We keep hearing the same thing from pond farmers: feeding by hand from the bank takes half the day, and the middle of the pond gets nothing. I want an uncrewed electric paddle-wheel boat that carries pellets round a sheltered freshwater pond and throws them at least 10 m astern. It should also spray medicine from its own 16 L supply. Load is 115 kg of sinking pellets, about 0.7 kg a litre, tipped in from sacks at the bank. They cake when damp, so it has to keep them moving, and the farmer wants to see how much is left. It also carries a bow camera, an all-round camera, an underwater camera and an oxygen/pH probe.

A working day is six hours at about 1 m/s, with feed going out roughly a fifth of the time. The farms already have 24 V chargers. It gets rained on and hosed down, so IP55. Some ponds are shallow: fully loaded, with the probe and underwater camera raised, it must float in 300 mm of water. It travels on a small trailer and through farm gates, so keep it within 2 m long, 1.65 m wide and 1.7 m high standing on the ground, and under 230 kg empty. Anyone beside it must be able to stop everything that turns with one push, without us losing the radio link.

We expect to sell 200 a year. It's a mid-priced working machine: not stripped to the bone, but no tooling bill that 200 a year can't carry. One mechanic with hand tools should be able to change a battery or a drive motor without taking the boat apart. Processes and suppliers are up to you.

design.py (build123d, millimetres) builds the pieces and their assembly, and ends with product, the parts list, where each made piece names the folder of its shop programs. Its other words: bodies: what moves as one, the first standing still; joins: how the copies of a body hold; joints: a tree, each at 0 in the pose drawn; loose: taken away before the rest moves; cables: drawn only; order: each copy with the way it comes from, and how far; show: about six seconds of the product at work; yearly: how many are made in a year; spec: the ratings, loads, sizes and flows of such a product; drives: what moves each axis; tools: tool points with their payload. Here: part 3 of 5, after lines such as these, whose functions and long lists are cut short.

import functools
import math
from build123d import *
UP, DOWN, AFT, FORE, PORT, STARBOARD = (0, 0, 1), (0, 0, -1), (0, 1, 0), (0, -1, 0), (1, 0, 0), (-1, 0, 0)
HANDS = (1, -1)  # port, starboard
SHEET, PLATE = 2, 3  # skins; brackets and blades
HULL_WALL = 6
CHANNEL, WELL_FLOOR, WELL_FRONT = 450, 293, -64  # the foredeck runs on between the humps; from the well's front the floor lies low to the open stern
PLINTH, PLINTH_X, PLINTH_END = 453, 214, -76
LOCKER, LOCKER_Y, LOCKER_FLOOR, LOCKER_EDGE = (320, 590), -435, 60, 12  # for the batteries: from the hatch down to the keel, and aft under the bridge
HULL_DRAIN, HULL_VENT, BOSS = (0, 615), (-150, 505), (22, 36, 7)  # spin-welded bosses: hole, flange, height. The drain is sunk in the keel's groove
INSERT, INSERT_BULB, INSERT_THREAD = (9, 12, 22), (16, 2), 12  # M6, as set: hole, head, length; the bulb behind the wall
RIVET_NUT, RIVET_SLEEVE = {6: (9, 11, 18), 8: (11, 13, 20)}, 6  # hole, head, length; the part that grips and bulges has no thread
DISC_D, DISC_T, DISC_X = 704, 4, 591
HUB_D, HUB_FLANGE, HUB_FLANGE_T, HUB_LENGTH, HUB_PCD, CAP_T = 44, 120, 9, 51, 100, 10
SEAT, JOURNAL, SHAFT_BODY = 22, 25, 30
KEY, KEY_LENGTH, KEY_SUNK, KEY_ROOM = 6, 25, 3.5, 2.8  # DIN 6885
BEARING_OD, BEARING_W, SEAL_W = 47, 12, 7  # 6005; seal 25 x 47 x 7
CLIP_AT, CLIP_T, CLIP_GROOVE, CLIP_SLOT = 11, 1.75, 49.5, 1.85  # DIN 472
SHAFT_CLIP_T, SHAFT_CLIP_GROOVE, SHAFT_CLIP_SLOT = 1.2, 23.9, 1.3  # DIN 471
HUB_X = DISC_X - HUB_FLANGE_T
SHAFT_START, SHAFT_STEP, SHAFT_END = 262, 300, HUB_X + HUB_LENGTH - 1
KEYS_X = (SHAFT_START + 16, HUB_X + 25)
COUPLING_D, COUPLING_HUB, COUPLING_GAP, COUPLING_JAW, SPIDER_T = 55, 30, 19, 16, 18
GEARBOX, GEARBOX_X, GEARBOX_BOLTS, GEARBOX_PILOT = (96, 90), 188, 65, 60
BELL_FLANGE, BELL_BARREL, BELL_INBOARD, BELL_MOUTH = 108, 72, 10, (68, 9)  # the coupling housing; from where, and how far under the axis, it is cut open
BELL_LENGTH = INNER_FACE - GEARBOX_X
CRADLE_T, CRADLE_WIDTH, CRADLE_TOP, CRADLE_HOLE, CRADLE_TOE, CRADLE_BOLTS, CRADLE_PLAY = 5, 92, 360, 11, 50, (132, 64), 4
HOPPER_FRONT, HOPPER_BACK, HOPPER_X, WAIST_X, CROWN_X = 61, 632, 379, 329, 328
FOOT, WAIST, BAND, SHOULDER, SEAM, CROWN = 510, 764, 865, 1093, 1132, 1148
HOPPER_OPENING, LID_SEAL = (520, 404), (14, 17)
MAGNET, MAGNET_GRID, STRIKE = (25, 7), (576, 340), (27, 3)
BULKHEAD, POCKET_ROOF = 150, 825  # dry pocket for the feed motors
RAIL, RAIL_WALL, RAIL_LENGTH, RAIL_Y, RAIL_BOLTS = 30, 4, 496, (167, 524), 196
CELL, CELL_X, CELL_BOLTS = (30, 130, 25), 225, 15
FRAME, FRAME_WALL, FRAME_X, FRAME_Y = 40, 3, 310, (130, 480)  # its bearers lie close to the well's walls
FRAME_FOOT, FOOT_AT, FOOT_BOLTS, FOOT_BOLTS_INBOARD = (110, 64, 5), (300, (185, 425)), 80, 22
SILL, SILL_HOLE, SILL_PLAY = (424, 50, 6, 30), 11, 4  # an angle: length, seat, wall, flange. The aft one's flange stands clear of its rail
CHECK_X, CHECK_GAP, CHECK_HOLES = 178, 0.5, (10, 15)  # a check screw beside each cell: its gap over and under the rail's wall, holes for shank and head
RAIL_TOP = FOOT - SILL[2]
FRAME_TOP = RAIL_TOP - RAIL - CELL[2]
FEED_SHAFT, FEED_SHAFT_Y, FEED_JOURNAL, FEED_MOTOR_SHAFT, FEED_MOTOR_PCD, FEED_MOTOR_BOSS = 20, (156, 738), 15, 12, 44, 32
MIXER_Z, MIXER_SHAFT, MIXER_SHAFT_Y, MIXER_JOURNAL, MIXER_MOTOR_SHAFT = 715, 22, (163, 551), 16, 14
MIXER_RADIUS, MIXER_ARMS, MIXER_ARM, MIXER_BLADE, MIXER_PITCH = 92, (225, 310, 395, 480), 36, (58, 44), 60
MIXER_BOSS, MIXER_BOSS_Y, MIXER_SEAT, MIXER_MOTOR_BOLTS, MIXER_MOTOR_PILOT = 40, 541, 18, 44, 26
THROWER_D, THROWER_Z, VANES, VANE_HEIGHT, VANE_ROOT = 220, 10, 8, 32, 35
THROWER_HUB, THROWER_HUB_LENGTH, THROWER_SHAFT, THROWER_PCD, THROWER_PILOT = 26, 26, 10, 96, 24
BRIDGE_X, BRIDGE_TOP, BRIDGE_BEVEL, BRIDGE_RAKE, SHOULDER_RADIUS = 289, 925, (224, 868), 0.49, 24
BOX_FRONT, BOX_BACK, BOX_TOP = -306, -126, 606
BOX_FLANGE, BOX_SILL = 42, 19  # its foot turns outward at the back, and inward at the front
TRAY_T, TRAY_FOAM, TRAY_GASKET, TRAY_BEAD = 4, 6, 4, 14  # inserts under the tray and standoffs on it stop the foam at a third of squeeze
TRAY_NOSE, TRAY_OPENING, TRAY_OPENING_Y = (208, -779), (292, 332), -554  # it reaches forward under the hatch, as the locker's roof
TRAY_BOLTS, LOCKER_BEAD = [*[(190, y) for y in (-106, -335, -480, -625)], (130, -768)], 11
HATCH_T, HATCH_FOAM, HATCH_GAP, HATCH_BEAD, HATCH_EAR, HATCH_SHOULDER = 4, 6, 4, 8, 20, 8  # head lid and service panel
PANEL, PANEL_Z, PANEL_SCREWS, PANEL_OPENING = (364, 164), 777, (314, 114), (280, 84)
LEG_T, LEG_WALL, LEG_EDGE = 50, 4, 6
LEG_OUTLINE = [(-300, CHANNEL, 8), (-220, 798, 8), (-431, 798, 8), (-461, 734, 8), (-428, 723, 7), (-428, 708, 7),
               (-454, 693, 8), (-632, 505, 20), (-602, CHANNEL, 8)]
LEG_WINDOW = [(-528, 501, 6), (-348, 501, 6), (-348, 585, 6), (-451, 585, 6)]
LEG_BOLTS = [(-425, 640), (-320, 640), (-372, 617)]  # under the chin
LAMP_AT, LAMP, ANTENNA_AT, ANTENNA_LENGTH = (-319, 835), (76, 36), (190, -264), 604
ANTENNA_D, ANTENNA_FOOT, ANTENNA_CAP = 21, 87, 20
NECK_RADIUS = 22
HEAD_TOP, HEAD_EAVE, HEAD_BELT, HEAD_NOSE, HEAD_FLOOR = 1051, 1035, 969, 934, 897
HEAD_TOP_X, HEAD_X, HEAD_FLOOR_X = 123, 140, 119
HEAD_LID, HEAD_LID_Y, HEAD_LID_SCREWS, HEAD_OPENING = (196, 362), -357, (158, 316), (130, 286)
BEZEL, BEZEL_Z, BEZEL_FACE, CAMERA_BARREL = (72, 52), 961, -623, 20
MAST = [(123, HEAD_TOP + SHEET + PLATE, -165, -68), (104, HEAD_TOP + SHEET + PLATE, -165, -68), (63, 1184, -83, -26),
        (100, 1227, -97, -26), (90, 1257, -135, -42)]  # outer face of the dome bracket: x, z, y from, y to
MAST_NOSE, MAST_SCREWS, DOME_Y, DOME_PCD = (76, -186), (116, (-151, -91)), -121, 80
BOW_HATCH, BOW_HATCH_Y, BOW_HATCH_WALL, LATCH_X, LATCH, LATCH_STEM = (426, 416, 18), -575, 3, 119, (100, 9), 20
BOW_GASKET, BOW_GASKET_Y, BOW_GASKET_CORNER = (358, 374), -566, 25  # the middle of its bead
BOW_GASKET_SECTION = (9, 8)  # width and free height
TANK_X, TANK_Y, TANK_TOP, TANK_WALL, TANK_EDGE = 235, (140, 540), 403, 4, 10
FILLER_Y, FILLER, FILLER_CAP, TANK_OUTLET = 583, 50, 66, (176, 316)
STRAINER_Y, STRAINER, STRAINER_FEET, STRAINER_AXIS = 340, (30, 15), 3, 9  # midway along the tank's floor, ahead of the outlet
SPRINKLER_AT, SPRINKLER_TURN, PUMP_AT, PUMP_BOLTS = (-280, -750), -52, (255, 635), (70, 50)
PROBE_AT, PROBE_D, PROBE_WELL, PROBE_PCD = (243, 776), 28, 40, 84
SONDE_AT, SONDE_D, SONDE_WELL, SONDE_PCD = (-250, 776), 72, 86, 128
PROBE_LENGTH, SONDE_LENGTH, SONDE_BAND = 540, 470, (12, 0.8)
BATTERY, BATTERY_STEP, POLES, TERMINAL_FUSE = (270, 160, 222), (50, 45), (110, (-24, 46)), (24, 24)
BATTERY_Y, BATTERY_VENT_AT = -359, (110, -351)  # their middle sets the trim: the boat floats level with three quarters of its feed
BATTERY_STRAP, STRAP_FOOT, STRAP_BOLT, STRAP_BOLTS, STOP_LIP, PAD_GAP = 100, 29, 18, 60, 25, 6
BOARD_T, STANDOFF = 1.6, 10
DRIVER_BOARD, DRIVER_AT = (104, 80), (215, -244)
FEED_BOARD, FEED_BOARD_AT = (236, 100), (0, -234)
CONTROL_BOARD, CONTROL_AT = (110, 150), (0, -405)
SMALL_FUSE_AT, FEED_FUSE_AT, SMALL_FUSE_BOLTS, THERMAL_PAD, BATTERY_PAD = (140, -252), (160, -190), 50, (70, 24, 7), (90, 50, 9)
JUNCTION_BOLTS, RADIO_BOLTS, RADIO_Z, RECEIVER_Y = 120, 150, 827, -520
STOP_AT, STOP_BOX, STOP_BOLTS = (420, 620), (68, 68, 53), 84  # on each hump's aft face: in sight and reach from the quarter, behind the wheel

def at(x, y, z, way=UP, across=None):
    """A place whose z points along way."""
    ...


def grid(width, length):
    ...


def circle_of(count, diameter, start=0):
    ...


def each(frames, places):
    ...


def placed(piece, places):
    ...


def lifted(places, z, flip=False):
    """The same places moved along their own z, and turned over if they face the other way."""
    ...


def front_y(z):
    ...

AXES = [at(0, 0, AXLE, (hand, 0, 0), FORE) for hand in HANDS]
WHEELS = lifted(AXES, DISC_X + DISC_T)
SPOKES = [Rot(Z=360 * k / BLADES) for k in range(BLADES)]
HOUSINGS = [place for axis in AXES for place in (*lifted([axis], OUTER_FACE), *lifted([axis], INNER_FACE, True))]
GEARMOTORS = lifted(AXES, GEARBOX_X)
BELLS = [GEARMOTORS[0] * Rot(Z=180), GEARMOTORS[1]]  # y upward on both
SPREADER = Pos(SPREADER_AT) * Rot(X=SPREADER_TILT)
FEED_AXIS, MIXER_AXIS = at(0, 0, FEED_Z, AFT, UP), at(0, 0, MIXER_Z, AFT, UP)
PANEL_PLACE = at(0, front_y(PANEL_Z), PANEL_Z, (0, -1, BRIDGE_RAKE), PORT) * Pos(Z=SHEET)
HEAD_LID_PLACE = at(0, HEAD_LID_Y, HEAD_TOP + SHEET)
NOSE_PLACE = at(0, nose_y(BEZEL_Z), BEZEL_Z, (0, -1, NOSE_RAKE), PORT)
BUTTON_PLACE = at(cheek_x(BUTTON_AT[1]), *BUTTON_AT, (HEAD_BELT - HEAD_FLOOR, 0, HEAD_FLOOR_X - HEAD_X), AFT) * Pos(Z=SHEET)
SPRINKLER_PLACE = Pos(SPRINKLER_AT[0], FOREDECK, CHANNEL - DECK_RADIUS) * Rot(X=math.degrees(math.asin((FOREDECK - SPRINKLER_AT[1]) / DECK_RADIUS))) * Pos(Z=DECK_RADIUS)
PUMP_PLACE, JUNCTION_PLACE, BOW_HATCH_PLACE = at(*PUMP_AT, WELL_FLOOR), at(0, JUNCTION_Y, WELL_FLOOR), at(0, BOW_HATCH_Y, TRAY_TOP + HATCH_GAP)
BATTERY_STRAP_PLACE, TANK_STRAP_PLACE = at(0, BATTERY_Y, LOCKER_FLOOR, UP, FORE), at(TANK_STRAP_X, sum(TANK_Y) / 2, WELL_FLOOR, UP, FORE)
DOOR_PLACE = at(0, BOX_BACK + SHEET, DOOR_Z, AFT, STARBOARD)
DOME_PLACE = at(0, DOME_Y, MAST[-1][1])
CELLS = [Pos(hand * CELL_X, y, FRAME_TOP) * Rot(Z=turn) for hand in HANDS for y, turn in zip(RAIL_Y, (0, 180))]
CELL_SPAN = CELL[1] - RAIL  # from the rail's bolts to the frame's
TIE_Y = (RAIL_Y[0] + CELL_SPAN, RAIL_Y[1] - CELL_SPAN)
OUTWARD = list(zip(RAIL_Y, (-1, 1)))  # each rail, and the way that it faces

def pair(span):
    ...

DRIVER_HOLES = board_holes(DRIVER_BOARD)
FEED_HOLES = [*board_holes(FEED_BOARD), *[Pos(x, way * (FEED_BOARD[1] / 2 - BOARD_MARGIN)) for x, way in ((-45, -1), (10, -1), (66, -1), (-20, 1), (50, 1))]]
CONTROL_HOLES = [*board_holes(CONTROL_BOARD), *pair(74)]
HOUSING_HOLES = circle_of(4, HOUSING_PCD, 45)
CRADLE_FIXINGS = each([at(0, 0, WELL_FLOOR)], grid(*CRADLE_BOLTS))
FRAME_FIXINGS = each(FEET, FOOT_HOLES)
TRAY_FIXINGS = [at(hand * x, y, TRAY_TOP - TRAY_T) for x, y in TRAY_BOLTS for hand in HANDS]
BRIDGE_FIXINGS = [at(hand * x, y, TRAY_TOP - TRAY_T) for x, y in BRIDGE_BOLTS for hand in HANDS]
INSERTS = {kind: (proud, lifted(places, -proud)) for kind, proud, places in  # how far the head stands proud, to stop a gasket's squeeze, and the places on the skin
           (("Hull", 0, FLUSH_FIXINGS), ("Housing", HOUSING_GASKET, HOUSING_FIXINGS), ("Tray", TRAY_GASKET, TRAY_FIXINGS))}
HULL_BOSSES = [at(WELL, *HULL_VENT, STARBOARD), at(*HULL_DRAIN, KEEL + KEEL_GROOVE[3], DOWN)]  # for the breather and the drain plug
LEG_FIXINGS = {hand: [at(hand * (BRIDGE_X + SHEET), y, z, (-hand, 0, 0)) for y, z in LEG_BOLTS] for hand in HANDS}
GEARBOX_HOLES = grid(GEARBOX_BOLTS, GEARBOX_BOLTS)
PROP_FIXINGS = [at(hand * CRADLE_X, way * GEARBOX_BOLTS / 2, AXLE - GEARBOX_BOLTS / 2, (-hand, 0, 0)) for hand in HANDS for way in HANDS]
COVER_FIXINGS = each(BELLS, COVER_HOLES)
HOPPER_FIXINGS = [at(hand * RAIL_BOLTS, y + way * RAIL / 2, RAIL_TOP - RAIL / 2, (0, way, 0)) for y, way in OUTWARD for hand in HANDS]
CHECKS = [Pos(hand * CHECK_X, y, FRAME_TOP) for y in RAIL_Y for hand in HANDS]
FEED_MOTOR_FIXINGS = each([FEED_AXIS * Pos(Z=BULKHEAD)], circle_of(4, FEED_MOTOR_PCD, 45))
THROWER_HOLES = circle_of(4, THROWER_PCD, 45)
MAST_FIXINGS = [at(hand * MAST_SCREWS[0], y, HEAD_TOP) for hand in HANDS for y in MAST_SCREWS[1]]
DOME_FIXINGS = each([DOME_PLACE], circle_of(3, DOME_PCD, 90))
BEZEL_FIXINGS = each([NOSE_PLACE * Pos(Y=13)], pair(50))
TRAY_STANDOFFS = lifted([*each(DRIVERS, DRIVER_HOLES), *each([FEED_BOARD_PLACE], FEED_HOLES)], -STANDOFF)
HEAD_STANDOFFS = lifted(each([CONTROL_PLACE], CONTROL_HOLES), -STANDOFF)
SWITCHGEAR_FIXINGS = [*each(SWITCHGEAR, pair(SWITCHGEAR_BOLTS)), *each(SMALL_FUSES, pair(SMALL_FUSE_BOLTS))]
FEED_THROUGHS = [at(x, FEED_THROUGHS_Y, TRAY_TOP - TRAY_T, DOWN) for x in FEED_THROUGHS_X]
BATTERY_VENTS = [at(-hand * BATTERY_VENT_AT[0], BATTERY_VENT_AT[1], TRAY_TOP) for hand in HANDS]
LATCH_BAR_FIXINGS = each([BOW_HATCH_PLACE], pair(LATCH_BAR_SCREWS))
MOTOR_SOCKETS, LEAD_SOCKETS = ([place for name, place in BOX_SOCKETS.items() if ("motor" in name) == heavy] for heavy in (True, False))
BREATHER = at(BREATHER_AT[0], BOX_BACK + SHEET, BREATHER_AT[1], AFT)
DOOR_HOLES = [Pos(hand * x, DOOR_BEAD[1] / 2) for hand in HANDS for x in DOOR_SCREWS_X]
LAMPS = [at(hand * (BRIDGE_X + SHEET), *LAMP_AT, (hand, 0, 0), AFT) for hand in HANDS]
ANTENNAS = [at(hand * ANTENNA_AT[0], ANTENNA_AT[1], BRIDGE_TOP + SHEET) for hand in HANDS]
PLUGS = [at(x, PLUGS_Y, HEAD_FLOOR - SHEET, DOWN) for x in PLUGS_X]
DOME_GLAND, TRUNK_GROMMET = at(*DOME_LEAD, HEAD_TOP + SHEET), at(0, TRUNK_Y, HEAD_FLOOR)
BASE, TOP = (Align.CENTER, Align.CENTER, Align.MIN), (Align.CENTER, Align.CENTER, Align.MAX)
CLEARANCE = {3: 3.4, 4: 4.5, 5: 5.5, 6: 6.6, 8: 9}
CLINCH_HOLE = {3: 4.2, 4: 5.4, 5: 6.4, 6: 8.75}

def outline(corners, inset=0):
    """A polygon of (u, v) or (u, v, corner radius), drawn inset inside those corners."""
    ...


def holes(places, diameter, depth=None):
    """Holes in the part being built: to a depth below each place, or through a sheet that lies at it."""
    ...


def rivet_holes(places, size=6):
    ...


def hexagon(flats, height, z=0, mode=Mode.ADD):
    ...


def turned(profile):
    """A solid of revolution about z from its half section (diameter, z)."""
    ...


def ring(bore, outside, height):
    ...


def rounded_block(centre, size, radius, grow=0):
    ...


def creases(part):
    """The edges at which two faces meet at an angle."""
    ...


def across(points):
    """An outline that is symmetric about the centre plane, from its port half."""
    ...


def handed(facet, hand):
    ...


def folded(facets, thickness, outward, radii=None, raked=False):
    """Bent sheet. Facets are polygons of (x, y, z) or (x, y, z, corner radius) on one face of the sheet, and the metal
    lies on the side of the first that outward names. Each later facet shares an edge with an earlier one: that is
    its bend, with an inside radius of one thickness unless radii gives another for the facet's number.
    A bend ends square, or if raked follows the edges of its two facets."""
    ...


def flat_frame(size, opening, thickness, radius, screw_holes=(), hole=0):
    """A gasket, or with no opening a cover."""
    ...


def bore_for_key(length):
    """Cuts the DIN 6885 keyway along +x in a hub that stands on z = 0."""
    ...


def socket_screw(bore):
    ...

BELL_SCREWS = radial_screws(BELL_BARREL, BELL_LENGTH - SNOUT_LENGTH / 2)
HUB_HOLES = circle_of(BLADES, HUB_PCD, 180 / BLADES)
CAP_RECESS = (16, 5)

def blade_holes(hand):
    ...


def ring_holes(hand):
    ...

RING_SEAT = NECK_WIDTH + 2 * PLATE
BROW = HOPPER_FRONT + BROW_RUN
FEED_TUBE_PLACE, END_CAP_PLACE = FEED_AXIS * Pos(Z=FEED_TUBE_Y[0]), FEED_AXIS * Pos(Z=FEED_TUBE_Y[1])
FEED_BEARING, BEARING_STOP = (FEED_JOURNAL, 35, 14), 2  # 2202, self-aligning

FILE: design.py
def make_neck_fairing():
    """Blends the head's underside into the bridge's front."""
    z = HEAD_FLOOR - SHEET
    corner = (front_y(z) - SHEET * math.hypot(1, BRIDGE_RAKE), z)
    rake = math.atan(BRIDGE_RAKE)
    half = (math.pi / 2 - rake) / 2
    reach, centre = 0.9 * NECK_RADIUS / math.tan(half), (corner[0] - NECK_RADIUS / math.tan(half), z - NECK_RADIUS)
    with BuildPart() as fairing:
        with BuildSketch(Plane.YZ):
            add(outline([(corner[0] - 1, z), (corner[0] - reach, z), centre, (corner[0] - reach * math.sin(rake), z - reach * math.cos(rake)),
                         (corner[0] - 1.5 * BRIDGE_RAKE, z - 1.5)]))
            with Locations(centre):
                Circle(NECK_RADIUS - 0.8, mode=Mode.SUBTRACT)
        extrude(amount=HEAD_FLOOR_X - 1, both=True)
    return fairing.part


CAMERA_PLACE = at(0, BEZEL_FACE, BEZEL_Z, FORE, PORT)


def make_camera_bezel():
    with BuildPart() as bezel:
        with BuildSketch(CAMERA_PLACE):
            RectangleRounded(*BEZEL, 9)
        extrude(amount=-30)
        split(bisect_by=Plane(NOSE_PLACE).offset(SHEET))
        holes([CAMERA_PLACE], CAMERA_BARREL + 0.2, 30)
        holes(lifted(BEZEL_FIXINGS, SHEET, True), 2.3, 10)
    return bezel.part


def make_dome_bracket():
    rungs = [[(x, fore, z), (x, aft, z)] for x, z, fore, aft in MAST[::-1]]
    z = MAST[-1][1]
    top = across([(*MAST_NOSE, z, 40), *rungs[0]])
    legs = [[*a, *b[::-1]] for a, b in zip(rungs, rungs[1:])]
    with BuildPart() as bracket:
        add(folded([top, *[handed(facet, hand) for hand in HANDS for facet in legs]], PLATE, DOWN))
        holes(DOME_FIXINGS, CLEARANCE[4])
        holes([DOME_PLACE], 14)
        holes(MAST_FIXINGS, CLEARANCE[4])
    return bracket.part


def leg_form(inset):
    with BuildPart() as leg:
        with BuildSketch(Plane.YZ):
            add(outline(LEG_OUTLINE, inset))
            add(outline(LEG_WINDOW, -inset), mode=Mode.SUBTRACT)
        extrude(amount=LEG_T / 2 - inset, both=True)
        fillet(creases(leg.part), LEG_EDGE - inset)
    return leg.part


def leg_places(hand):
    return [at(-hand * LEG_T / 2, y, z, (-hand, 0, 0)) for y, z in LEG_BOLTS]


def bridge_leg(hand):
    """Both legs come from one mould and are drilled from opposite sides."""
    with BuildPart() as leg:
        add(leg_form(0))
        add(leg_form(LEG_WALL), mode=Mode.SUBTRACT)
        rivet_holes(leg_places(hand))
    return leg.part


def make_port_leg():
    return bridge_leg(1)


def make_starboard_leg():
    return bridge_leg(-1)


# ---------------------------------------------------------------- power tray and boards

FOOT_FRONT, TRAY_PLAY = BOX_FRONT + SHEET, 1  # the front wall passes the tray's edge by as much
TRAY = (2 * BRIDGE_X, BOX_BACK + BOX_FLANGE - FOOT_FRONT)
TRAY_PLACE = Pos(0, FOOT_FRONT + TRAY[1] / 2, PLINTH)
BOX_MOUTH = (TRAY[0] - 2 * TRAY_BEAD, BOX_BACK - SHEET - FOOT_FRONT - BOX_SILL)
MOUTH_AT = (0, BOX_SILL + (BOX_MOUTH[1] - TRAY[1]) / 2)


def on_tray(places):
    return [Pos(place.position.X, place.position.Y - TRAY_PLACE.position.Y) for place in places]

def make_power_tray():
    """Floor of the power box, heat spreader of the drivers and roof of the battery locker. The batteries pass through its opening, ahead of the bridge's chin."""
    (x, y), (nose_x, nose), middle = (side / 2 for side in TRAY), TRAY_NOSE, TRAY_PLACE.position.Y
    with BuildPart() as tray:
        with BuildSketch():
            add(outline(across([(x, y, 6), (x, TRAY_PLAY - y, 2), (nose_x, TRAY_PLAY - y, 6), (nose_x, nose - middle, 28)])))
            with Locations((0, TRAY_OPENING_Y - middle)):
                RectangleRounded(*TRAY_OPENING, 10, mode=Mode.SUBTRACT)
        extrude(amount=TRAY_T)
        holes(on_tray(TRAY_FIXINGS), CLEARANCE[6])
        holes(on_tray(BRIDGE_FIXINGS), CLINCH_HOLE[6])
        holes(on_tray(LATCH_BAR_FIXINGS), CLINCH_HOLE[4])
        holes(on_tray(TRAY_STANDOFFS), CLINCH_HOLE[3])
        holes(on_tray(SWITCHGEAR_FIXINGS), 4)
        holes(on_tray([*FEED_THROUGHS, *BATTERY_VENTS]), 16)
    return tray.part


def make_locker_gasket():
    """Between hull and tray, unbroken round the locker and inside the bolts."""
    rim = [side + 2 * (LOCKER_EDGE + 1) for side in LOCKER]
    return flat_frame([side + 2 * LOCKER_BEAD for side in rim], rim, TRAY_FOAM, 20)


def make_hatch_gasket():
    """Between tray and bow hatch: a hollow D section, which the hatch can press all round from its two latches. It is drawn solid and unsqueezed"""
    width, height = BOW_GASKET_SECTION
    with BuildPart() as gasket:
        with BuildSketch():
            RectangleRounded(*(side + width for side in BOW_GASKET), BOW_GASKET_CORNER + width / 2)
            RectangleRounded(*(side - width for side in BOW_GASKET), BOW_GASKET_CORNER - width / 2, mode=Mode.SUBTRACT)
        extrude(amount=height)
        fillet(gasket.edges().group_by(Axis.Z)[-1], 4)
    return gasket.part


def make_box_foot():
    """The flange that the bridge is bolted down by, unbroken all round for its gasket."""
    x, y = (TRAY[0] + SHEET) / 2, TRAY[1] / 2
    with BuildPart() as foot:
        with BuildSketch():
            add(outline(across([(x, y, 6), (x, -y)])))
            with Locations(MOUTH_AT):
                RectangleRounded(*BOX_MOUTH, 6, mode=Mode.SUBTRACT)
        extrude(amount=PLATE)
        holes(on_tray(BRIDGE_FIXINGS), CLEARANCE[6])
    return foot.part


def make_tray_gasket():
    """Between tray and box. It runs inside the aft bolts, and round the spacers of the fore pair."""
    with BuildPart() as gasket:
        with BuildSketch():
            add(outline(across([(BRIDGE_X, MOUTH_AT[1] + BOX_MOUTH[1] / 2 + TRAY_BEAD, 6), (BRIDGE_X, TRAY_PLAY - TRAY[1] / 2, 2)])))
            with Locations(MOUTH_AT):
                RectangleRounded(*BOX_MOUTH, 6, mode=Mode.SUBTRACT)
        extrude(amount=TRAY_FOAM)
        holes(on_tray(BRIDGE_FIXINGS[:2]), CLINCH_HOLE[6])
    return gasket.part


def make_battery_pad():
    """Under each end of the strap, it presses a battery down with a third of squeeze."""
    return flat_frame(BATTERY_PAD[:2], None, BATTERY_PAD[2], 3)


def circuit_board(size, screw_holes):
    return flat_frame(size, None, BOARD_T, 3, screw_holes, 3.2)


def make_driver_board():
    return circuit_board(DRIVER_BOARD, DRIVER_HOLES)


def make_feed_board():
    return circuit_board(FEED_BOARD, FEED_HOLES)


def make_control_board():
    return circuit_board(CONTROL_BOARD, CONTROL_HOLES)


# ---------------------------------------------------------------- standard parts

HEADS = {"ISO4762": {4: (7, 4), 5: (8.5, 5), 6: (10, 6), 8: (13, 8)}, "ISO7380": {4: (7.6, 2.2), 5: (9.5, 2.75), 6: (10.5, 3.3), 8: (14, 4.4)},
         "ISO7045": {3: (5.6, 2.4)}, "TAPPING": {2.9: (5.5, 2.4)}, "ISO4017": {6: (10, 4), 8: (13, 5.3)}, "ISO10642": {4: (8.96, 2.48), 6: (13.44, 3.72)}}
NUTS = {"ISO10511 M4": (4, 7, 3.2, 5), "ISO7040 M5": (5, 8, 4.7, 6.2), "ISO7040 M8": (8, 13, 6.8, 9.2), "ISO4032 M8": (8, 13, 6.8, 6.8),
        "ISO4035 M16x1.5": (16, 24, 8, 8), "ISO4035 M20x1.5": (20, 30, 10, 10)}  # bore, flats, hexagon, height
CLINCH_NUT, CLINCH_SUNK = {4: (7.9, 2), 5: (8.7, 2), 6: (11, 4)}, 0.9


@functools.cache
def make_fastener(name):
    """A screw, stud, nut or standoff by its catalogue name."""
    standard, size = name.split()
    d, length = [*map(float, size.lstrip("M").split("x")), 0][:2]
    head, height = HEADS.get(standard, {}).get(d, (d, 0))
    shank = [(0, -length), (d - 1, -length), (d, 0.5 - length)]
    with BuildPart() as part:
        if name in NUTS:
            bore, flats, waist, height = NUTS[name]
            hexagon(flats, waist)
            Cylinder(flats / 2 - 0.3, height, align=BASE)
            holes([Pos(Z=height)], bore, height)
        elif standard == "CLINCH":
            (body, height), sunk = CLINCH_NUT[d], CLINCH_SUNK
            add(turned([(d, -sunk), (CLINCH_HOLE[d], -sunk), (CLINCH_HOLE[d], 0), (body, 0), (body, height), (d, height)]))
        elif standard == "STANDOFF":
            add(ring(d, CLINCH_HOLE[d], length))
        elif standard == "STUD":
            Cylinder(d / 2, length, align=BASE)
        elif standard == "ISO4017":
            add(turned([*shank, (d, 0), (0, 0)]))
            hexagon(head, height)
        elif standard in ("ISO10642", "ISO4026"):
            add(turned([*shank, *([(d, -height)] if height else []), (head, 0), (0, 0)]))
            hexagon(d / 2, -0.4 * d, mode=Mode.SUBTRACT)
        else:
            crown = [(head, height - 0.5), (head - 1, height)] if standard == "ISO4762" else [(head, 0.15 * height), (0.85 * head, 0.55 * height), (0.5 * head, height)]
            add(turned([*shank, (d, 0), (head, 0), *crown, (0, height)]))
            hexagon(0.6 * d, -height / 2, height, Mode.SUBTRACT)
    return part.part


INSERT_GRIP = HULL_WALL + INSERT_BULB[1]


def make_insert(proud):
    """A closed rivet nut for plastics, as set: its sleeve has folded into a wide bulb behind the wall. Its head is countersunk, or stands proud as a spacer."""
    (hole, head, length), bulb, floor = INSERT, INSERT_BULB[0], -INSERT_GRIP - INSERT_THREAD
    crown = [(head, proud), (head, 0), (hole, 0)] if proud else [(head, 0), (hole, (hole - head) / 2)]
    fold = [(hole, -HULL_WALL), (bulb, -HULL_WALL - 0.5), (bulb, 0.5 - INSERT_GRIP), (hole, -INSERT_GRIP)]
    return turned([(6.4, proud), *crown, *fold, (hole, -length), (0, -length), (0, floor), (6, floor), (6, -INSERT_GRIP), (6.4, -INSERT_GRIP)])


def inserts(kind):
    proud, places = INSERTS[kind]
    return placed(make_insert(proud), places)


def make_rivet_nut(size=6):
    """Closed at its end. The bulge that its sleeve forms behind the wall is left off"""
    hole, head, length = RIVET_NUT[size]
    return turned([(size + 0.4, 0), (head, 0), (hole, (hole - head) / 2), (hole, -length), (0, -length),
                   (0, 2 - length), (size, 2 - length), (size, -RIVET_SLEEVE), (size + 0.4, -RIVET_SLEEVE)])


BLIND_NUT = (7, 8, 7)  # across, high, depth of its thread


def make_blind_nut():
    """A clinch nut that is closed at its end, so that the head's roof stays tight."""
    body, height, depth = BLIND_NUT
    return turned([(4, -CLINCH_SUNK), (CLINCH_HOLE[4], -CLINCH_SUNK), (CLINCH_HOLE[4], 0), (body, 0), (body, height), (0, height), (0, depth), (4, depth)])


def make_hull_boss():
    hole, flange, height = BOSS
    return turned([(16, -HULL_WALL), (hole, -HULL_WALL), (hole, 0), (flange, 0), (flange, height - 3), (flange - 6, height), (16, height)])


def make_drain_plug():
    with BuildPart() as plug:
        add(panel_unit([(21, 0), (21, 3)]))
        hexagon(8, -7, 3, Mode.SUBTRACT)
    return plug.part


def make_access_plug():
    return turned([(0, 1.5), (16, 1.5), (17, 0), (12, 0), (12, -SHEET), (13.2, -SHEET), (11, -SHEET - 2), (0, -SHEET - 2)])


LATCH_REACH, LATCH_THREAD = BOW_HATCH[2], 9


def make_hatch_latch():
    """A flat disc on top of the hatch, turned by its folding ring; its spindle screws into the latch bar."""
    (disc, height), tip = LATCH, -LATCH_REACH - LATCH_THREAD
    with BuildPart() as latch:
        add(turned([(0, tip), (6, tip), (6, -LATCH_REACH), (LATCH_STEM, -LATCH_REACH), (LATCH_STEM, 0), (disc, 0), (disc, height, 4), (0, height)]))
        with BuildSketch(Plane.XY.offset(height)):  # the gap round the ring
            Circle(disc / 2 - 14)
            with Locations((0, -8)):
                Rectangle(disc, disc, align=(Align.CENTER, Align.MIN), mode=Mode.INTERSECT)
            Circle(disc / 2 - 18, mode=Mode.SUBTRACT)
        extrude(amount=-4, mode=Mode.SUBTRACT)
        holes(each([Pos(0, -8, height)], pair(disc - 34)), 9, 4)
    return latch.part


WING_SHOULDER, WING_THREAD = HATCH_T + HATCH_GAP, 6


def make_wing_screw(collar, span, height, bail=False):
    """With a solid wing, or an open bail that folds on two pins."""
    tip = -WING_SHOULDER - WING_THREAD
    with BuildPart() as screw:
        add(turned([(0, tip), (5, tip), (5, -WING_SHOULDER), (HATCH_SHOULDER, -WING_SHOULDER), (HATCH_SHOULDER, 0), (collar, 0), (collar, 4), (collar - 4, 7), (0, 7)]))
        with BuildSketch(Plane.XZ):
            add(outline([(2 - span / 2, 5), (span / 2 - 2, 5), (span / 2, height, 3), (-span / 2, height, 3)]))
            if bail:
                with Locations((0, height / 2 + 2.5)):
                    RectangleRounded(span - 9, height - 12, 2, mode=Mode.SUBTRACT)
        extrude(amount=2, both=True)
        if bail:
            with Locations((0, 0, 6)):
                Cylinder(2.5, span + 4, rotation=(0, 90, 0))
    return screw.part


def make_lid_seal():
    """A hollow D section, 17 high in a gap of 14. It is drawn solid and unsqueezed"""
    size = (2 * CROWN_X - 4, HOPPER_BACK - BROW - 4)
    with BuildPart() as seal:
        add(flat_frame(size, [side - 2 * LID_SEAL[0] for side in size], LID_SEAL[1], 10))
        fillet(seal.edges().group_by(Axis.Z)[-1], 6)
    return seal.part


def make_lid_magnet():
    return turned([(0, -8), (5, -8), (5, 0), (MAGNET[0], 0), MAGNET, (0, MAGNET[1])])


SPLIT_GLAND = (19, 21.3, 25, 4, 12)  # flats, cap, height, bore, thread


def make_split_gland():
    """Its halves close round a lead that has its plug on; their seam is left off"""
    flats, cap, height, bore, length = SPLIT_GLAND
    with BuildPart() as gland:
        add(turned([(0, -length), (16, -length), (16, 0), (flats - 4, 0), (flats - 4, 5.5), (cap, 5.5), (cap, height - 6), (flats - 4, height), (0, height)]))
        hexagon(flats, 3.5)
        holes([Pos(Z=height)], bore + 0.2, height + length)
    return gland.part


def make_grommet(hole, bore, panel):
    return turned([(bore, 1.5), (hole + 5, 1.5), (hole + 5, 0), (hole, 0), (hole, -panel), (hole + 1.2, -panel), (hole - 1, -panel - 2), (bore, -panel - 2)])


def make_circlip():
    with BuildPart() as clip:
        with BuildSketch():
            Circle(CLIP_GROOVE / 2)
            with Locations((0, -0.8)):
                Circle(CLIP_GROOVE / 2 - 3.6, mode=Mode.SUBTRACT)
            Rectangle(7.3, CLIP_GROOVE, align=(Align.CENTER, Align.MAX), mode=Mode.SUBTRACT)
        extrude(amount=CLIP_T)
    return clip.part


def make_shaft_circlip():
    with BuildPart() as clip:
        with BuildSketch():
            with Locations((0, 0.6)):
                Circle(SHAFT_CLIP_GROOVE / 2 + 2.4)
            Circle(SHAFT_CLIP_GROOVE / 2, mode=Mode.SUBTRACT)
            Rectangle(4.2, SHAFT_CLIP_GROOVE, align=(Align.CENTER, Align.MAX), mode=Mode.SUBTRACT)
        extrude(amount=SHAFT_CLIP_T)
    return clip.part


def make_lip_seal():
    """Drawn free: its rim and both lips press."""
    lip, rim = JOURNAL - 0.4, BEARING_OD + 0.2
    return turned([(lip, 0.5), (JOURNAL + 4, 0), (JOURNAL + 6, SEAL_W - 2), (rim - 4, SEAL_W - 2), (rim - 4, 0), (rim, 0),
                   (rim, SEAL_W), (lip, SEAL_W), (lip, SEAL_W - 1), (JOURNAL + 2, 3), (lip, 1.5)])


def make_key():
    with BuildPart() as key:
        with BuildSketch():
            SlotOverall(KEY_LENGTH, KEY)
        extrude(amount=KEY)
    return key.part


def make_spring_pin(length):
    with BuildPart() as pin:
        Cylinder(2.5, length)
        Cylinder(1.5, length, mode=Mode.SUBTRACT)
    return pin.part


def make_mixer_bush():
    outside = MIXER_JOURNAL + 2.04
    return turned([(MIXER_JOURNAL, 1), (24, 1), (24, 0), (outside, 0), (outside, -11), (MIXER_JOURNAL, -11)])


# ---------------------------------------------------------------- motors and couplings

def sectors(count, start, angle, radii, z, height):
    for k in range(count):
        with Locations(Pos(Z=z) * Rot(Z=start + 360 * k / count - angle / 2)):
            add(Solid.make_cylinder(radii[1], height, angle=angle) - Solid.make_cylinder(radii[0], height))


COUPLING_SCREW = at(COUPLING_D / 2, 0, COUPLING_HUB / 2, PORT)
KEY_TOP = SEAT / 2 - KEY_SUNK + KEY


def make_coupling_hub():
    with BuildPart() as hub:
        add(ring(SEAT, COUPLING_D, COUPLING_HUB))
        bore_for_key(COUPLING_HUB)
        sectors(3, 30, 40, (15, COUPLING_D / 2), COUPLING_HUB, COUPLING_JAW)
        holes([COUPLING_SCREW], 6, COUPLING_D / 2)
    return hub.part


def make_coupling_spider():
    with BuildPart() as spider:
        add(ring(SEAT + 2, 29.6, SPIDER_T))
        sectors(6, 0, 20, (14, COUPLING_D / 2), 0, SPIDER_T)
    return spider.part


def lying(x, y, z, stages):
    """Adds round stages (diameter, length) that follow each other along -x."""
    for diameter, length in stages:
        add(Solid.make_cylinder(diameter / 2, length, Plane((x, y, z), z_dir=STARBOARD)))
        x -= length


GEARBOX_TAPS = [*GEARBOX_HOLES, *lifted(GEARBOX_HOLES, -GEARBOX[1], True)]
OUTPUT_LENGTH = SHAFT_START - COUPLING_GAP - GEARBOX_X
MOTOR_STAGES = [(88, 24), (80, 180), (84, 14), (50, 24)]  # adapter, motor, end cap, encoder
LEAD_BOX, LEAD_BOX_AT = (26, 32, 36), (42, 68)  # its middle: aft of the axle, and above it


def make_wheel_gearmotor(hand):
    """The output's flange lies on z = 0. The motor and its encoder stand upright on the gearbox, with the lead box aft."""
    side, depth = GEARBOX
    with BuildPart() as case:
        add(rounded_block((0, 0, -depth / 2), (side, side, depth), 4))
        rise = side / 2
        for diameter, length in MOTOR_STAGES:
            add(Solid.make_cylinder(diameter / 2, length, Plane((0, -hand * rise, -depth / 2), z_dir=(0, -hand, 0))))
            rise += length
        add(rounded_block((-LEAD_BOX_AT[0], -hand * LEAD_BOX_AT[1], -depth / 2), LEAD_BOX, 3))
        Cylinder(GEARBOX_PILOT / 2 - 0.02, 4, align=BASE)
        holes([Pos(Z=4)], SEAT + 0.1, 34)
        holes(GEARBOX_TAPS, 8, 14)
    return case.part


def make_wheel_output():
    with BuildPart() as shaft:
        add(turned([(0, -30), (SEAT, -30), (SEAT, OUTPUT_LENGTH - 1), (SEAT - 2, OUTPUT_LENGTH), (0, OUTPUT_LENGTH)]))
        add(at(SEAT / 2 - KEY_SUNK, 0, OUTPUT_LENGTH - COUPLING_HUB / 2, PORT, UP) * make_key())
    return shaft.part


FEED_MOTOR_LENGTH, FEED_MOTOR_HOLES = 154, circle_of(4, FEED_MOTOR_PCD, 45)


def make_feed_gearmotor():
    with BuildPart() as case:
        add(turned([(0, -FEED_MOTOR_LENGTH), (52, -FEED_MOTOR_LENGTH, 3), (52, -62), (56, -62), (56, 0), (FEED_MOTOR_BOSS, 0), (FEED_MOTOR_BOSS, 4), (0, 4)]))
        holes([Pos(Z=4)], FEED_MOTOR_SHAFT + 0.1, 24)
        holes(FEED_MOTOR_HOLES, 5, 10)
    return case.part


def motor_shaft(diameter, length, flat=0, pin=None):
    with BuildPart() as shaft:
        add(turned([(0, -20), (diameter, -20), (diameter, length - 0.5), (diameter - 1, length), (0, length)]))
        if flat:
            with Locations((diameter / 2, 0, length)):
                Box(2 * flat, diameter, 24, align=TOP, mode=Mode.SUBTRACT)
        if pin:
            holes([at(diameter / 2, 0, pin, PORT)], 5, diameter)
    return shaft.part


MIXER_MOTOR_HOLES, MIXER_MOTOR_END = grid(MIXER_MOTOR_BOLTS, MIXER_MOTOR_BOLTS), (160, 30, 26)


def make_mixer_gearmotor():
    end, drop, middle = MIXER_MOTOR_END
    with BuildPart() as case:
        add(rounded_block((0, 0, -middle), (72, 72, 2 * middle), 4))
        lying(end, drop, -middle, [(2 * middle - 1, 112), (40, 88)])
        Cylinder(MIXER_MOTOR_PILOT / 2, 3, align=BASE)
        holes([Pos(Z=3)], MIXER_MOTOR_SHAFT + 0.1, 23)
        holes(MIXER_MOTOR_HOLES, CLEARANCE[5], 2 * middle)
    return case.part


THROWER_MOTOR, THROWER_FLANGE = (77, 95), (110, 6)


def make_thrower_motor():
    (can, length), (flange, thick) = THROWER_MOTOR, THROWER_FLANGE
    with BuildPart() as case:
        add(turned([(0, -length), (can, -length, 5), (can, -thick), (flange, -thick), (flange, 0), (THROWER_PILOT, 0), (THROWER_PILOT, 4), (0, 4)]))
        holes([Pos(Z=4)], THROWER_SHAFT + 0.1, 24)
        holes(THROWER_HOLES, CLEARANCE[5], thick)
    return case.part


# ---------------------------------------------------------------- electrics, sensors and dosing gear

FOOTPLATE = 4


def footed_box(size, bolts, hole, studs=()):
    """A unit on a foot plate with two bolt holes, and studs for its leads on top."""
    with BuildPart() as unit:
        with BuildSketch():
            RectangleRounded(bolts + 2 * hole + 1, size[1], 4)
        extrude(amount=FOOTPLATE)
        with BuildSketch():
            RectangleRounded(*size[:2], 4)
        extrude(amount=size[2])
        holes(pair(bolts), hole)
        for x, y in studs:
            with Locations((x, y, size[2])):
                Cylinder(3, STUD, align=BASE)
    return unit.part


STUD, STUD_X, STUD_Y = 8, 14, 12
FUSE_HOLDER, CONTACTOR, BUSBAR, JUNCTION_BOX, RADIO = (50, 30, 26), (50, 40, 46), (50, 40, 16), (100, 70, 36), (130, 70, 26)
SMALL_FUSE, STOP_GLAND = (36, 20, 20), (20, 20, 24)
FUSE_STUDS = [(hand * STUD_X, 0) for hand in HANDS]
FOUR_STUDS = [(hand * STUD_X, way * STUD_Y) for way in HANDS for hand in HANDS]
CONTACTOR_STUDS = [*FOUR_STUDS, *[(0, way * STUD_Y) for way in HANDS]]  # main contact, coil, mirror contact


POLE_Z, POLE_STUD, VENT_BARB = BATTERY[2] - BATTERY_STEP[1], 12, (6, 10)
POLE_PLACES = [Pos(POLES[0], y, POLE_Z) for y in POLES[1]]  # minus, plus


def make_battery():
    """Its terminals stand on a step at one end, its cells gas through one barb at the other, and its handle lies in a pocket of the top."""
    length, width, height = BATTERY
    with BuildPart() as battery:
        add(rounded_block((0, 0, height / 2), BATTERY, 4))
        with Locations((length / 2, 0, height)):
            Box(2 * BATTERY_STEP[0], width, 2 * BATTERY_STEP[1], mode=Mode.SUBTRACT)
        add(rounded_block((0, 0, height), (120, 70, 70), 8), mode=Mode.SUBTRACT)
        add(rounded_block((0, 0, height - 6), (130, 20, 10), 4))
        with Locations(*POLE_PLACES):
            Cylinder(4, POLE_STUD, align=BASE)
        with Locations((-BATTERY_VENT_AT[0], 0, height)):
            Cylinder(VENT_BARB[0] / 2, VENT_BARB[1], align=BASE)
    return battery.part


def make_terminal_fuse():
    """Screws onto the plus terminal, so that no lead is unfused."""
    diameter, height = TERMINAL_FUSE
    return turned([(8, 0), (diameter, 0), (diameter, height), (8, height), (8, height + STUD), (0, height + STUD), (0, POLE_STUD + 2), (8, POLE_STUD + 2)])


BOOT = (22, 16, 14)  # across, high, bore


def make_terminal_boot():
    """Grips the nut and covers stud and lug."""
    diameter, height, bore = BOOT
    return turned([(bore, 0), (diameter, 0), (diameter, height, 5), (7, height), (7, height - 2), (bore, height - 2)])


def make_stop_box():
    """The stop button's housing with its contacts, and its gland toward the well."""
    with BuildPart() as box:
        add(footed_box(STOP_BOX, STOP_BOLTS, CLEARANCE[6]))
        add(at(0, STOP_BOX[1] / 2, STOP_GLAND[2], AFT) * turned([(0, 0), (STOP_GLAND[0], 0), (*STOP_GLAND[:2], 4), (0, STOP_GLAND[1])]))
        holes([Pos(Z=STOP_BOX[2])], 22, BARREL + 1)
    return box.part


CELL_HOLES = [Pos(hand * CELL_BOLTS / 2, 0) for hand in HANDS]


def make_load_cell():
    """A bending beam: the rail stands on the pad at the origin, and the far end lies on the bearer."""
    width, length, height = CELL
    tip, heel = -RAIL / 2, length - RAIL / 2
    with BuildPart() as cell:
        with BuildSketch(Plane.YZ):
            add(outline([(tip, 1.5), (heel - RAIL, 1.5), (heel - RAIL, 0), (heel, 0), (heel, height - 1.5), (-tip, height - 1.5), (-tip, height), (tip, height)]))
            with Locations((CELL_SPAN / 2, height / 2)):
                SlotOverall(46, 14, mode=Mode.SUBTRACT)
        extrude(amount=width / 2, both=True)
        holes(each([Pos(0, y, height) for y in (0, CELL_SPAN)], CELL_HOLES), 6, height)
    return cell.part


def panel_unit(profile, thread=16):
    """A unit that stands on its panel at z = 0, with a threaded barrel behind it."""
    return turned([(0, -BARREL), (thread, -BARREL), (thread, 0), *profile, (0, profile[-1][1])])


BARREL, SWITCH_DEPTH = 13, 47


THROUGH_BODY, THROUGH_STUD = 10, 12


def make_feed_through():
    """A stud in an insulating plug: a battery's lead is bolted on below the tray, and the power box's above it."""
    with BuildPart() as unit:
        add(panel_unit([(22, 0), (22, THROUGH_BODY)]))
        with Locations((0, 0, -BARREL - THROUGH_STUD)):
            Cylinder(4, BARREL + THROUGH_BODY + 2 * THROUGH_STUD, align=BASE)
    return unit.part


def make_battery_vent():
    """Takes a battery's gas from its hose, and lets it out under a hood, behind the hatch."""
    with BuildPart() as vent:
        add(panel_unit([(22, 0), (22, 6), (18, 8)]))
        with Locations((0, 0, -BARREL)):
            Cylinder(VENT_BARB[0] / 2, VENT_BARB[1], align=TOP)
    return vent.part


SOCKET_COLLAR, SOCKET_NOSE, PLUG_LENGTH = 3, 13, 52  # from the panel


def make_box_socket(size):
    """Its inner leads end in the plug of their board, and are fitted on the bench."""
    return panel_unit([(size + 5, 0), (size + 5, SOCKET_COLLAR), (size, SOCKET_COLLAR), (size, SOCKET_NOSE)], size)


def make_box_plug(size):
    """On the end of an outside unit's lead; its ring screws onto the socket."""
    return turned([(0, SOCKET_NOSE), (size, SOCKET_NOSE), (size, SOCKET_COLLAR + 1), (size + 6, SOCKET_COLLAR + 1), (size + 6, 20), (size + 2, 22),
                   (size + 2, PLUG_LENGTH - 6), (size - 4, PLUG_LENGTH), (0, PLUG_LENGTH)])


def make_power_button():
    with BuildPart() as button:
        add(panel_unit([(19, 0), (19, 3), (14, 3), (14, 2.5)]))
        with BuildSketch():
            RectangleRounded(22, 22, 3)
        extrude(amount=2)
    return button.part


def make_switch_block():
    """Contacts and fixing collar behind a 22 mm panel switch."""
    with BuildPart() as block:
        add(rounded_block((0, 0, -(SWITCH_DEPTH + SHEET) / 2), (44, 36, SWITCH_DEPTH - SHEET), 3))
        holes([Pos()], 22, BARREL + 1)
    return block.part


def make_isolator_knob():
    with BuildPart() as knob:
        add(panel_unit([(48, 0), (48, 8), (42, 14)], 22))
        add(rounded_block((0, 0, 20), (12, 42, 24), 4))
    return knob.part


def make_capped_socket():
    return panel_unit([(24, 0), (24, 12), (20, 14), (20, 26), (23, 26), (23, 44), (16, 60)])


def make_side_lamp():
    with BuildPart() as lamp:
        with BuildSketch():
            SlotOverall(*LAMP)
        extrude(amount=6)
        fillet(lamp.edges().group_by(Axis.Z)[-1], 4)
        Cylinder(8, BARREL, align=TOP)
    return lamp.part


def make_antenna_foot():
    with BuildPart() as foot:
        add(panel_unit([(19, 0), (19, 10), (15, 14), (15, 22), (19, 24), (19, 44), (ANTENNA_D + 1, 50), (ANTENNA_D + 1, ANTENNA_FOOT)]))
        hexagon(20, 6)
    return foot.part


def make_antenna_rod():
    return turned([(0, ANTENNA_FOOT), (ANTENNA_D, ANTENNA_FOOT), (ANTENNA_D, ANTENNA_LENGTH - ANTENNA_CAP), (0, ANTENNA_LENGTH - ANTENNA_CAP)])


def make_antenna_cap():
    return turned([(0, ANTENNA_LENGTH - ANTENNA_CAP), (ANTENNA_D + 1, ANTENNA_LENGTH - ANTENNA_CAP), (ANTENNA_D + 1, ANTENNA_LENGTH, 2), (0, ANTENNA_LENGTH)])


DOME_HOLES = circle_of(3, DOME_PCD, 90)
DOME_BASE, DOME_SKIRT, DOME_RING, DOME_BALL = (110, 126, 26), (92, 52), 58, (76, 101)  # diameters, then the height at which each ends


def make_dome_base():
    with BuildPart() as base:
        add(turned([(0, 0), (DOME_BASE[0], 0), DOME_BASE[1:], (0, DOME_BASE[2])]))
        holes(lifted(DOME_HOLES, 0, True), 4, 8)
    return base.part


def make_dome_shell():
    ball, top = DOME_BALL
    with BuildPart() as shell:
        add(turned([(0, DOME_BASE[2]), DOME_BASE[1:], DOME_SKIRT, (ball, DOME_SKIRT[1]), (ball, top - ball / 2), (0, top - ball / 2)]))
        with BuildSketch(Plane.XZ):
            with Locations((0, top - ball / 2)):
                Circle(ball / 2)
                Rectangle(ball, ball, align=Align.MIN, mode=Mode.INTERSECT)
        revolve(axis=Axis.Z)
    return shell.part


def make_dome_ring():
    return turned([(DOME_BALL[0], DOME_SKIRT[1]), DOME_SKIRT, (DOME_SKIRT[0] - 5, DOME_RING), (DOME_BALL[0], DOME_RING)])


CAMERA_LENGTH = 45


def make_bow_camera():
    with BuildPart() as camera:
        with BuildSketch():
            RectangleRounded(BEZEL[0] - 4, BEZEL[1] - 4, 7)
        extrude(amount=1.5)
        add(turned([(0, -CAMERA_LENGTH), (CAMERA_BARREL, -CAMERA_LENGTH), (CAMERA_BARREL, 4), (CAMERA_BARREL - 5, 4), (CAMERA_BARREL - 7, 2.5), (0, 4)]))
    return camera.part


def make_probe():
    return turned([(0, 0), (PROBE_D, 0, 2), (PROBE_D, PROBE_LENGTH - 45), (18, PROBE_LENGTH - 40), (18, PROBE_LENGTH - 24), (PROBE_D - 4, PROBE_LENGTH - 22),
                   (PROBE_D - 4, PROBE_LENGTH, 8), (0, PROBE_LENGTH)])


def make_sonde():
    top = SONDE_LENGTH
    with BuildPart() as sonde:
        add(turned([(0, 0), (SONDE_D + 4, 0, 3), (SONDE_D + 4, 34), (SONDE_D, 38), (SONDE_D, top - 16, 4), (18, top - 16), (14, top), (0, top)]))
        with Locations(*circle_of(12, SONDE_D + 4)):
            with Locations((0, 0, 12)):
                Box(5, 8, 22, align=BASE)
    return sonde.part


def make_sonde_clamp():
    """A band with its worm screw. It stands on the socket, and sets the camera's depth when the pinch screw is slack."""
    width, thick = SONDE_BAND
    with BuildPart() as clamp:
        add(ring(SONDE_D, SONDE_D + 2 * thick, width))
        add(rounded_block((0, SONDE_D / 2 + 5.5, width / 2), (20, 10, width), 3))
        with BuildSketch(at(0, SONDE_D / 2 + 6, width / 2, PORT, UP)):
            RegularPolygon(4, 6)
        extrude(amount=17)
    return clamp.part


def make_filler_cap():
    with BuildPart() as cap:
        add(turned([(0, -10), (FILLER - 2, -10), (FILLER + 1.4, -TANK_WALL), (FILLER, -TANK_WALL), (FILLER, 0), (FILLER_CAP, 0), (FILLER_CAP, 9, 4), (0, 9)]))
    return cap.part


OUTLET_LENGTH, OUTLET_INSIDE, STRAINER_REACH, BARB, BARB_BORE = 28, 24, 30, 7, 4


def barb(tip):
    """The half section of a barb for 6 mm hose, from its neck to the bore at its tip."""
    ridge = tip - math.copysign(BARB, tip)
    return [(BARB - 1, ridge), (BARB, ridge), (BARB - 1.5, tip), (BARB_BORE, tip)]


def make_tank_outlet():
    """A grommet that snaps into the wall, with a hose barb on each side."""
    return turned([*barb(-OUTLET_INSIDE)[::-1], (BARB - 1, -8), (14.5, -8), (17.4, -TANK_WALL), (16, -TANK_WALL), (16, 0), (24, 0), (24, 5), (BARB - 1, 5),
                   *barb(OUTLET_LENGTH)])


def make_suction_strainer():
    """Stands on three feet and draws from the tank's floor through a mesh in its underside. It goes in by the filler. The mesh is not drawn"""
    diameter, height = STRAINER
    with BuildPart() as strainer:
        add(turned([(diameter - 6, STRAINER_FEET), (diameter, STRAINER_FEET), (diameter, height, 2), (0, height), (0, STRAINER_FEET + 2), (diameter - 6, STRAINER_FEET + 2)]))
        with Locations(*circle_of(3, diameter - 3, 30)):
            Cylinder(1.2, STRAINER_FEET, align=BASE)
        add(at(0, 0, STRAINER_AXIS, AFT) * turned([(BARB_BORE, 0), (BARB - 1, 0), *barb(STRAINER_REACH)]))
        holes([at(0, STRAINER_REACH, STRAINER_AXIS, AFT)], BARB_BORE, STRAINER_REACH)
        holes([at(0, 0, STRAINER_FEET, DOWN)], 2 * BARB_BORE, STRAINER_AXIS)
    return strainer.part


PUMP_AXIS, PUMP_PORTS, PUMP_MOTOR = 34, (45, 45), 110


def make_dosing_pump():
    with BuildPart() as pump:
        with BuildSketch():
            RectangleRounded(PUMP_BOLTS[0] + 18, PUMP_BOLTS[1] + 18, 6)
        extrude(amount=FOOTPLATE)
        add(rounded_block((0, PUMP_PORTS[1], PUMP_AXIS - 1), (54, 44, 2 * PUMP_AXIS - 6), 6))
        add(Solid.make_cylinder(25, PUMP_MOTOR, Plane((0, PUMP_PORTS[1], PUMP_AXIS), z_dir=FORE)))
        lying(PUMP_PORTS[0], PUMP_PORTS[1], PUMP_AXIS, [(BARB, 2 * PUMP_PORTS[0])])
        holes(grid(*PUMP_BOLTS), CLEARANCE[6])
    return pump.part


SPRINKLER_STUD, SPRINKLER_INLET = 16, at(-56, 0, 7, STARBOARD)


def make_sprinkler():
    """Two nozzle arms and a ribbed crown on a stem. The hose comes over the deck to a barb on its swivelling foot."""
    with BuildPart() as sprinkler:
        add(turned([(0, -SPRINKLER_STUD), (6, -SPRINKLER_STUD), (6, 0), (76, 0), (76, 14, 3), (26, 14), (24, 24), (14, 26), (14, 44),
                    (32, 46), (32, 58), (12, 60), (12, 80), (24, 82), (24, 88), (0, 88)]))
        add(SPRINKLER_INLET * Solid.make_cylinder(BARB / 2, 24, Plane.XY.offset(-24)))
        for place in circle_of(4, 30, 45):
            add(place * Pos(Z=52) * Rot(Y=-9) * Solid.make_box(4, 5, 34, Plane((-2, -2.5, 0))))
        for hand, reach, rise in ((1, 66, 0.3), (-1, 36, 0)):
            add(at(hand * 10, 0, 51, (hand, 0, rise)) * turned([(0, 0), (12, 0), (12, reach - 22), (17, reach - 20), (17, reach), (0, reach)]))
    return sprinkler.part


# ---------------------------------------------------------------- where the copies stand: port first, then starboard

BEARINGS = lifted(HOUSINGS, -CLIP_AT - CLIP_T - BEARING_W)
OUTER_HOUSINGS, INNER_HOUSINGS = HOUSINGS[::2], [bell * Pos(Z=BELL_LENGTH) * Rot(Y=180) for bell in BELLS]
KEYS = each(AXES, [at(SEAT / 2 - KEY_SUNK, 0, x, PORT, UP) for x in KEYS_X])
COUPLINGS = each(AXES, [Pos(Z=SHAFT_START + COUPLING_HUB) * Rot(X=180), Pos(Z=SHAFT_START - COUPLING_GAP - COUPLING_HUB)])
HUB_CAPS = lifted(AXES, HUB_X + HUB_LENGTH)
TURNED_OVER = [Pos(), Rot(X=180)]
BLADE_FIXINGS = [place for wheel, hand in zip(WHEELS, HANDS) for place in each(each([wheel], SPOKES), blade_holes(hand))]
RING_FIXINGS = [place for wheel, hand in zip(WHEELS, HANDS) for place in each([wheel * Pos(Z=RING_SEAT + PLATE)], ring_holes(hand))]
LEGS = {hand: Pos(X=hand * (BRIDGE_X + SHEET + LEG_T / 2)) for hand in HANDS}
LEG_NUTS = [*LEG_FIXINGS[1], *LEG_FIXINGS[-1]]

FEED_MOTOR, MIXER_MOTOR, THROWER_MOTOR_PLACE = FEED_AXIS * Pos(Z=BULKHEAD - PLATE), MIXER_AXIS * Pos(Z=BULKHEAD - PLATE), SPREADER * Pos(Z=-SHEET) * Rot(Z=90)
FEED_SHAFT_PLACE, MIXER_SHAFT_PLACE, THROWER = FEED_AXIS * Pos(Z=FEED_SHAFT_Y[0]), MIXER_AXIS * Pos(Z=MIXER_SHAFT_Y[0]), SPREADER * Pos(Z=THROWER_Z) * Rot(Z=90)
PADDLES = [MIXER_AXIS * Pos(Z=y) * Rot(Z=90 * k) for k, y in enumerate(MIXER_ARMS)]
FEED_BEARING_PLACE = END_CAP_PLACE * Pos(Z=-BEARING_STOP - FEED_BEARING[2])
SOCKETS = [Pos(*PROBE_AT, WELL_FLOOR), Pos(*SONDE_AT, WELL_FLOOR)]
SOCKET_SCREWS = [socket * socket_screw(bore) for socket, bore in zip(SOCKETS, (PROBE_D, SONDE_D))]
BATTERIES = [Pos(0, BATTERY_Y, LOCKER_FLOOR) * Rot(Z=turn) * Pos(Y=BATTERY[1] / 2 + 1) for turn in (0, 180)]  # aft, fore
MINUS_POLES, TERMINAL_FUSES = each(BATTERIES, POLE_PLACES[:1]), each(BATTERIES, POLE_PLACES[1:])
TERMINALS = [*MINUS_POLES, *lifted(TERMINAL_FUSES, TERMINAL_FUSE[1])]
PADS = each([BATTERY_STRAP_PLACE * Pos(Z=BATTERY[2] + (PAD_GAP - BATTERY_PAD[2]) / 2)], [place * Rot(Z=90) for place in pair(2 * BATTERY[1] - BATTERY_PAD[1] - 20)])  # drawn free
LATCHES = each([BOW_HATCH_PLACE * Pos(Z=BOW_HATCH[2])], pair(2 * LATCH_X))
RAILS = [at(-way * RAIL_LENGTH / 2, y, RAIL_TOP - RAIL / 2, (way, 0, 0), (0, way, 0)) for y, way in OUTWARD]
SILLS = [at(0, y + way * (RAIL / 2 + SILL[2] + play), FOOT, (way, 0, 0), (0, -way, 0)) for (y, way), play in zip(OUTWARD, (0, SILL_PLAY))]
HOPPER_SLEEVE, HOPPER_WASHER = (6.4, SILL_HOLE - 1, SILL[2] + 2 * SILL_PLAY), (6.4, 17, 3)
HOPPER_WASHERS = [*lifted(HOPPER_FIXINGS[:2], SILL[2]), *lifted(HOPPER_FIXINGS[2:], HOPPER_SLEEVE[2])]
ARMS = [at(hand * CHECK_X, y + way * FRAME / 2, FRAME_TOP - FRAME / 2, (0, way, 0), (-way, 0, 0)) for y, (_, way) in zip(TIE_Y, OUTWARD) for hand in HANDS]
RIVET_NUTS = [*LEG_NUTS, *HOPPER_FIXINGS]
DOOR_FIXINGS = each([DOOR_PLACE], DOOR_HOLES)
HEAD_LID_FIXINGS, PANEL_FIXINGS = each([HEAD_LID_PLACE], grid(*HEAD_LID_SCREWS)), each([PANEL_PLACE], grid(*PANEL_SCREWS))
STANDOFFS = [*TRAY_STANDOFFS, *HEAD_STANDOFFS]
HULL_BREATHER, DRAIN_PLUG = lifted(HULL_BOSSES, BOSS[2])
PROP_WASHER, ANTENNA_WASHER = (8.4, 16, 1.6), (17, 50, 3)  # ISO 7089, ISO 7093
ANTENNA_WASHERS = lifted(ANTENNAS, -SHEET, True)
PANEL_UNITS = [*LEAD_SOCKETS, BREATHER, *LAMPS, *lifted(ANTENNAS, -ANTENNA_WASHER[2]), *PLUGS, BUTTON_PLACE, DOME_GLAND]
FOAM_SUNK = TRAY_GASKET - TRAY_FOAM  # gaskets are drawn free, from the face that they are glued to
RECEIVER_PLACE = Pos(0, RECEIVER_Y, HEAD_FLOOR)
SPRINKLER = SPRINKLER_PLACE * Rot(Z=SPRINKLER_TURN)

# All are stainless. Those in metal go in with medium thread locker, unless they have a locking nut. z points the way that each comes from.
FASTENERS = {
    "Housing screw": ("ISO10642 M6x25", each(HOUSINGS, HOUSING_HOLES)),
    "Coupling housing screw": ("ISO4762 M6x12", each(BELLS, BELL_SCREWS)),
    "Cradle screw": ("ISO4762 M6x20", lifted(CRADLE_FIXINGS, CRADLE_T)),
    "Gearbox screw": ("ISO4762 M8x20", lifted(each(GEARMOTORS, GEARBOX_HOLES), BELL_INBOARD)),
    "Prop screw": ("ISO4017 M8x16", lifted(PROP_FIXINGS, PROP_WASHER[2])),
    "Coupling set screw": ("ISO4026 M6x12", lifted(each(COUPLINGS, [COUPLING_SCREW]), KEY_TOP + 12 - COUPLING_D / 2)),
    "Cover screw": ("ISO7380 M5x10", lifted(COVER_FIXINGS, SHEET)),
    "Hub screw": ("ISO7380 M8x12", each(WHEELS, HUB_HOLES)),
    "Blade screw": ("ISO7380 M5x16", lifted(BLADE_FIXINGS, PLATE)),
    "Blade nut": ("ISO7040 M5", lifted(BLADE_FIXINGS, -DISC_T, True)),
    "Ring screw": ("ISO7380 M4x10", RING_FIXINGS),
    "Ring nut": ("CLINCH M4", lifted(RING_FIXINGS, -2 * PLATE, True)),
    "Cap screw": ("ISO7380 M8x20", lifted(HUB_CAPS, CAP_T - CAP_RECESS[1])),
    "Foot bolt": ("ISO4017 M6x20", lifted(FRAME_FIXINGS, FRAME_FOOT[2])),
    "Bearer screw": ("ISO4762 M6x20", lifted(each(each(CELLS, [Pos(Y=CELL_SPAN)]), CELL_HOLES), -FRAME_WALL, True)),
    "Rail screw": ("ISO4762 M6x20", lifted(each(CELLS, CELL_HOLES), CELL[2] + RAIL_WALL)),
    "Check screw": ("ISO7380 M8x45", lifted(CHECKS, CELL[2] + RAIL_WALL + CHECK_GAP)),
    "Check nut": ("ISO7040 M8", lifted(CHECKS, CELL[2] - CHECK_GAP, True)),
    "Check lock nut": ("ISO4032 M8", CHECKS),
    "Hopper bolt": ("ISO4762 M6x22", lifted(HOPPER_WASHERS[:2], HOPPER_WASHER[2])),
    "Sleeve bolt": ("ISO4762 M6x30", lifted(HOPPER_WASHERS[2:], HOPPER_WASHER[2])),
    "Feed motor screw": ("ISO4762 M5x12", FEED_MOTOR_FIXINGS),
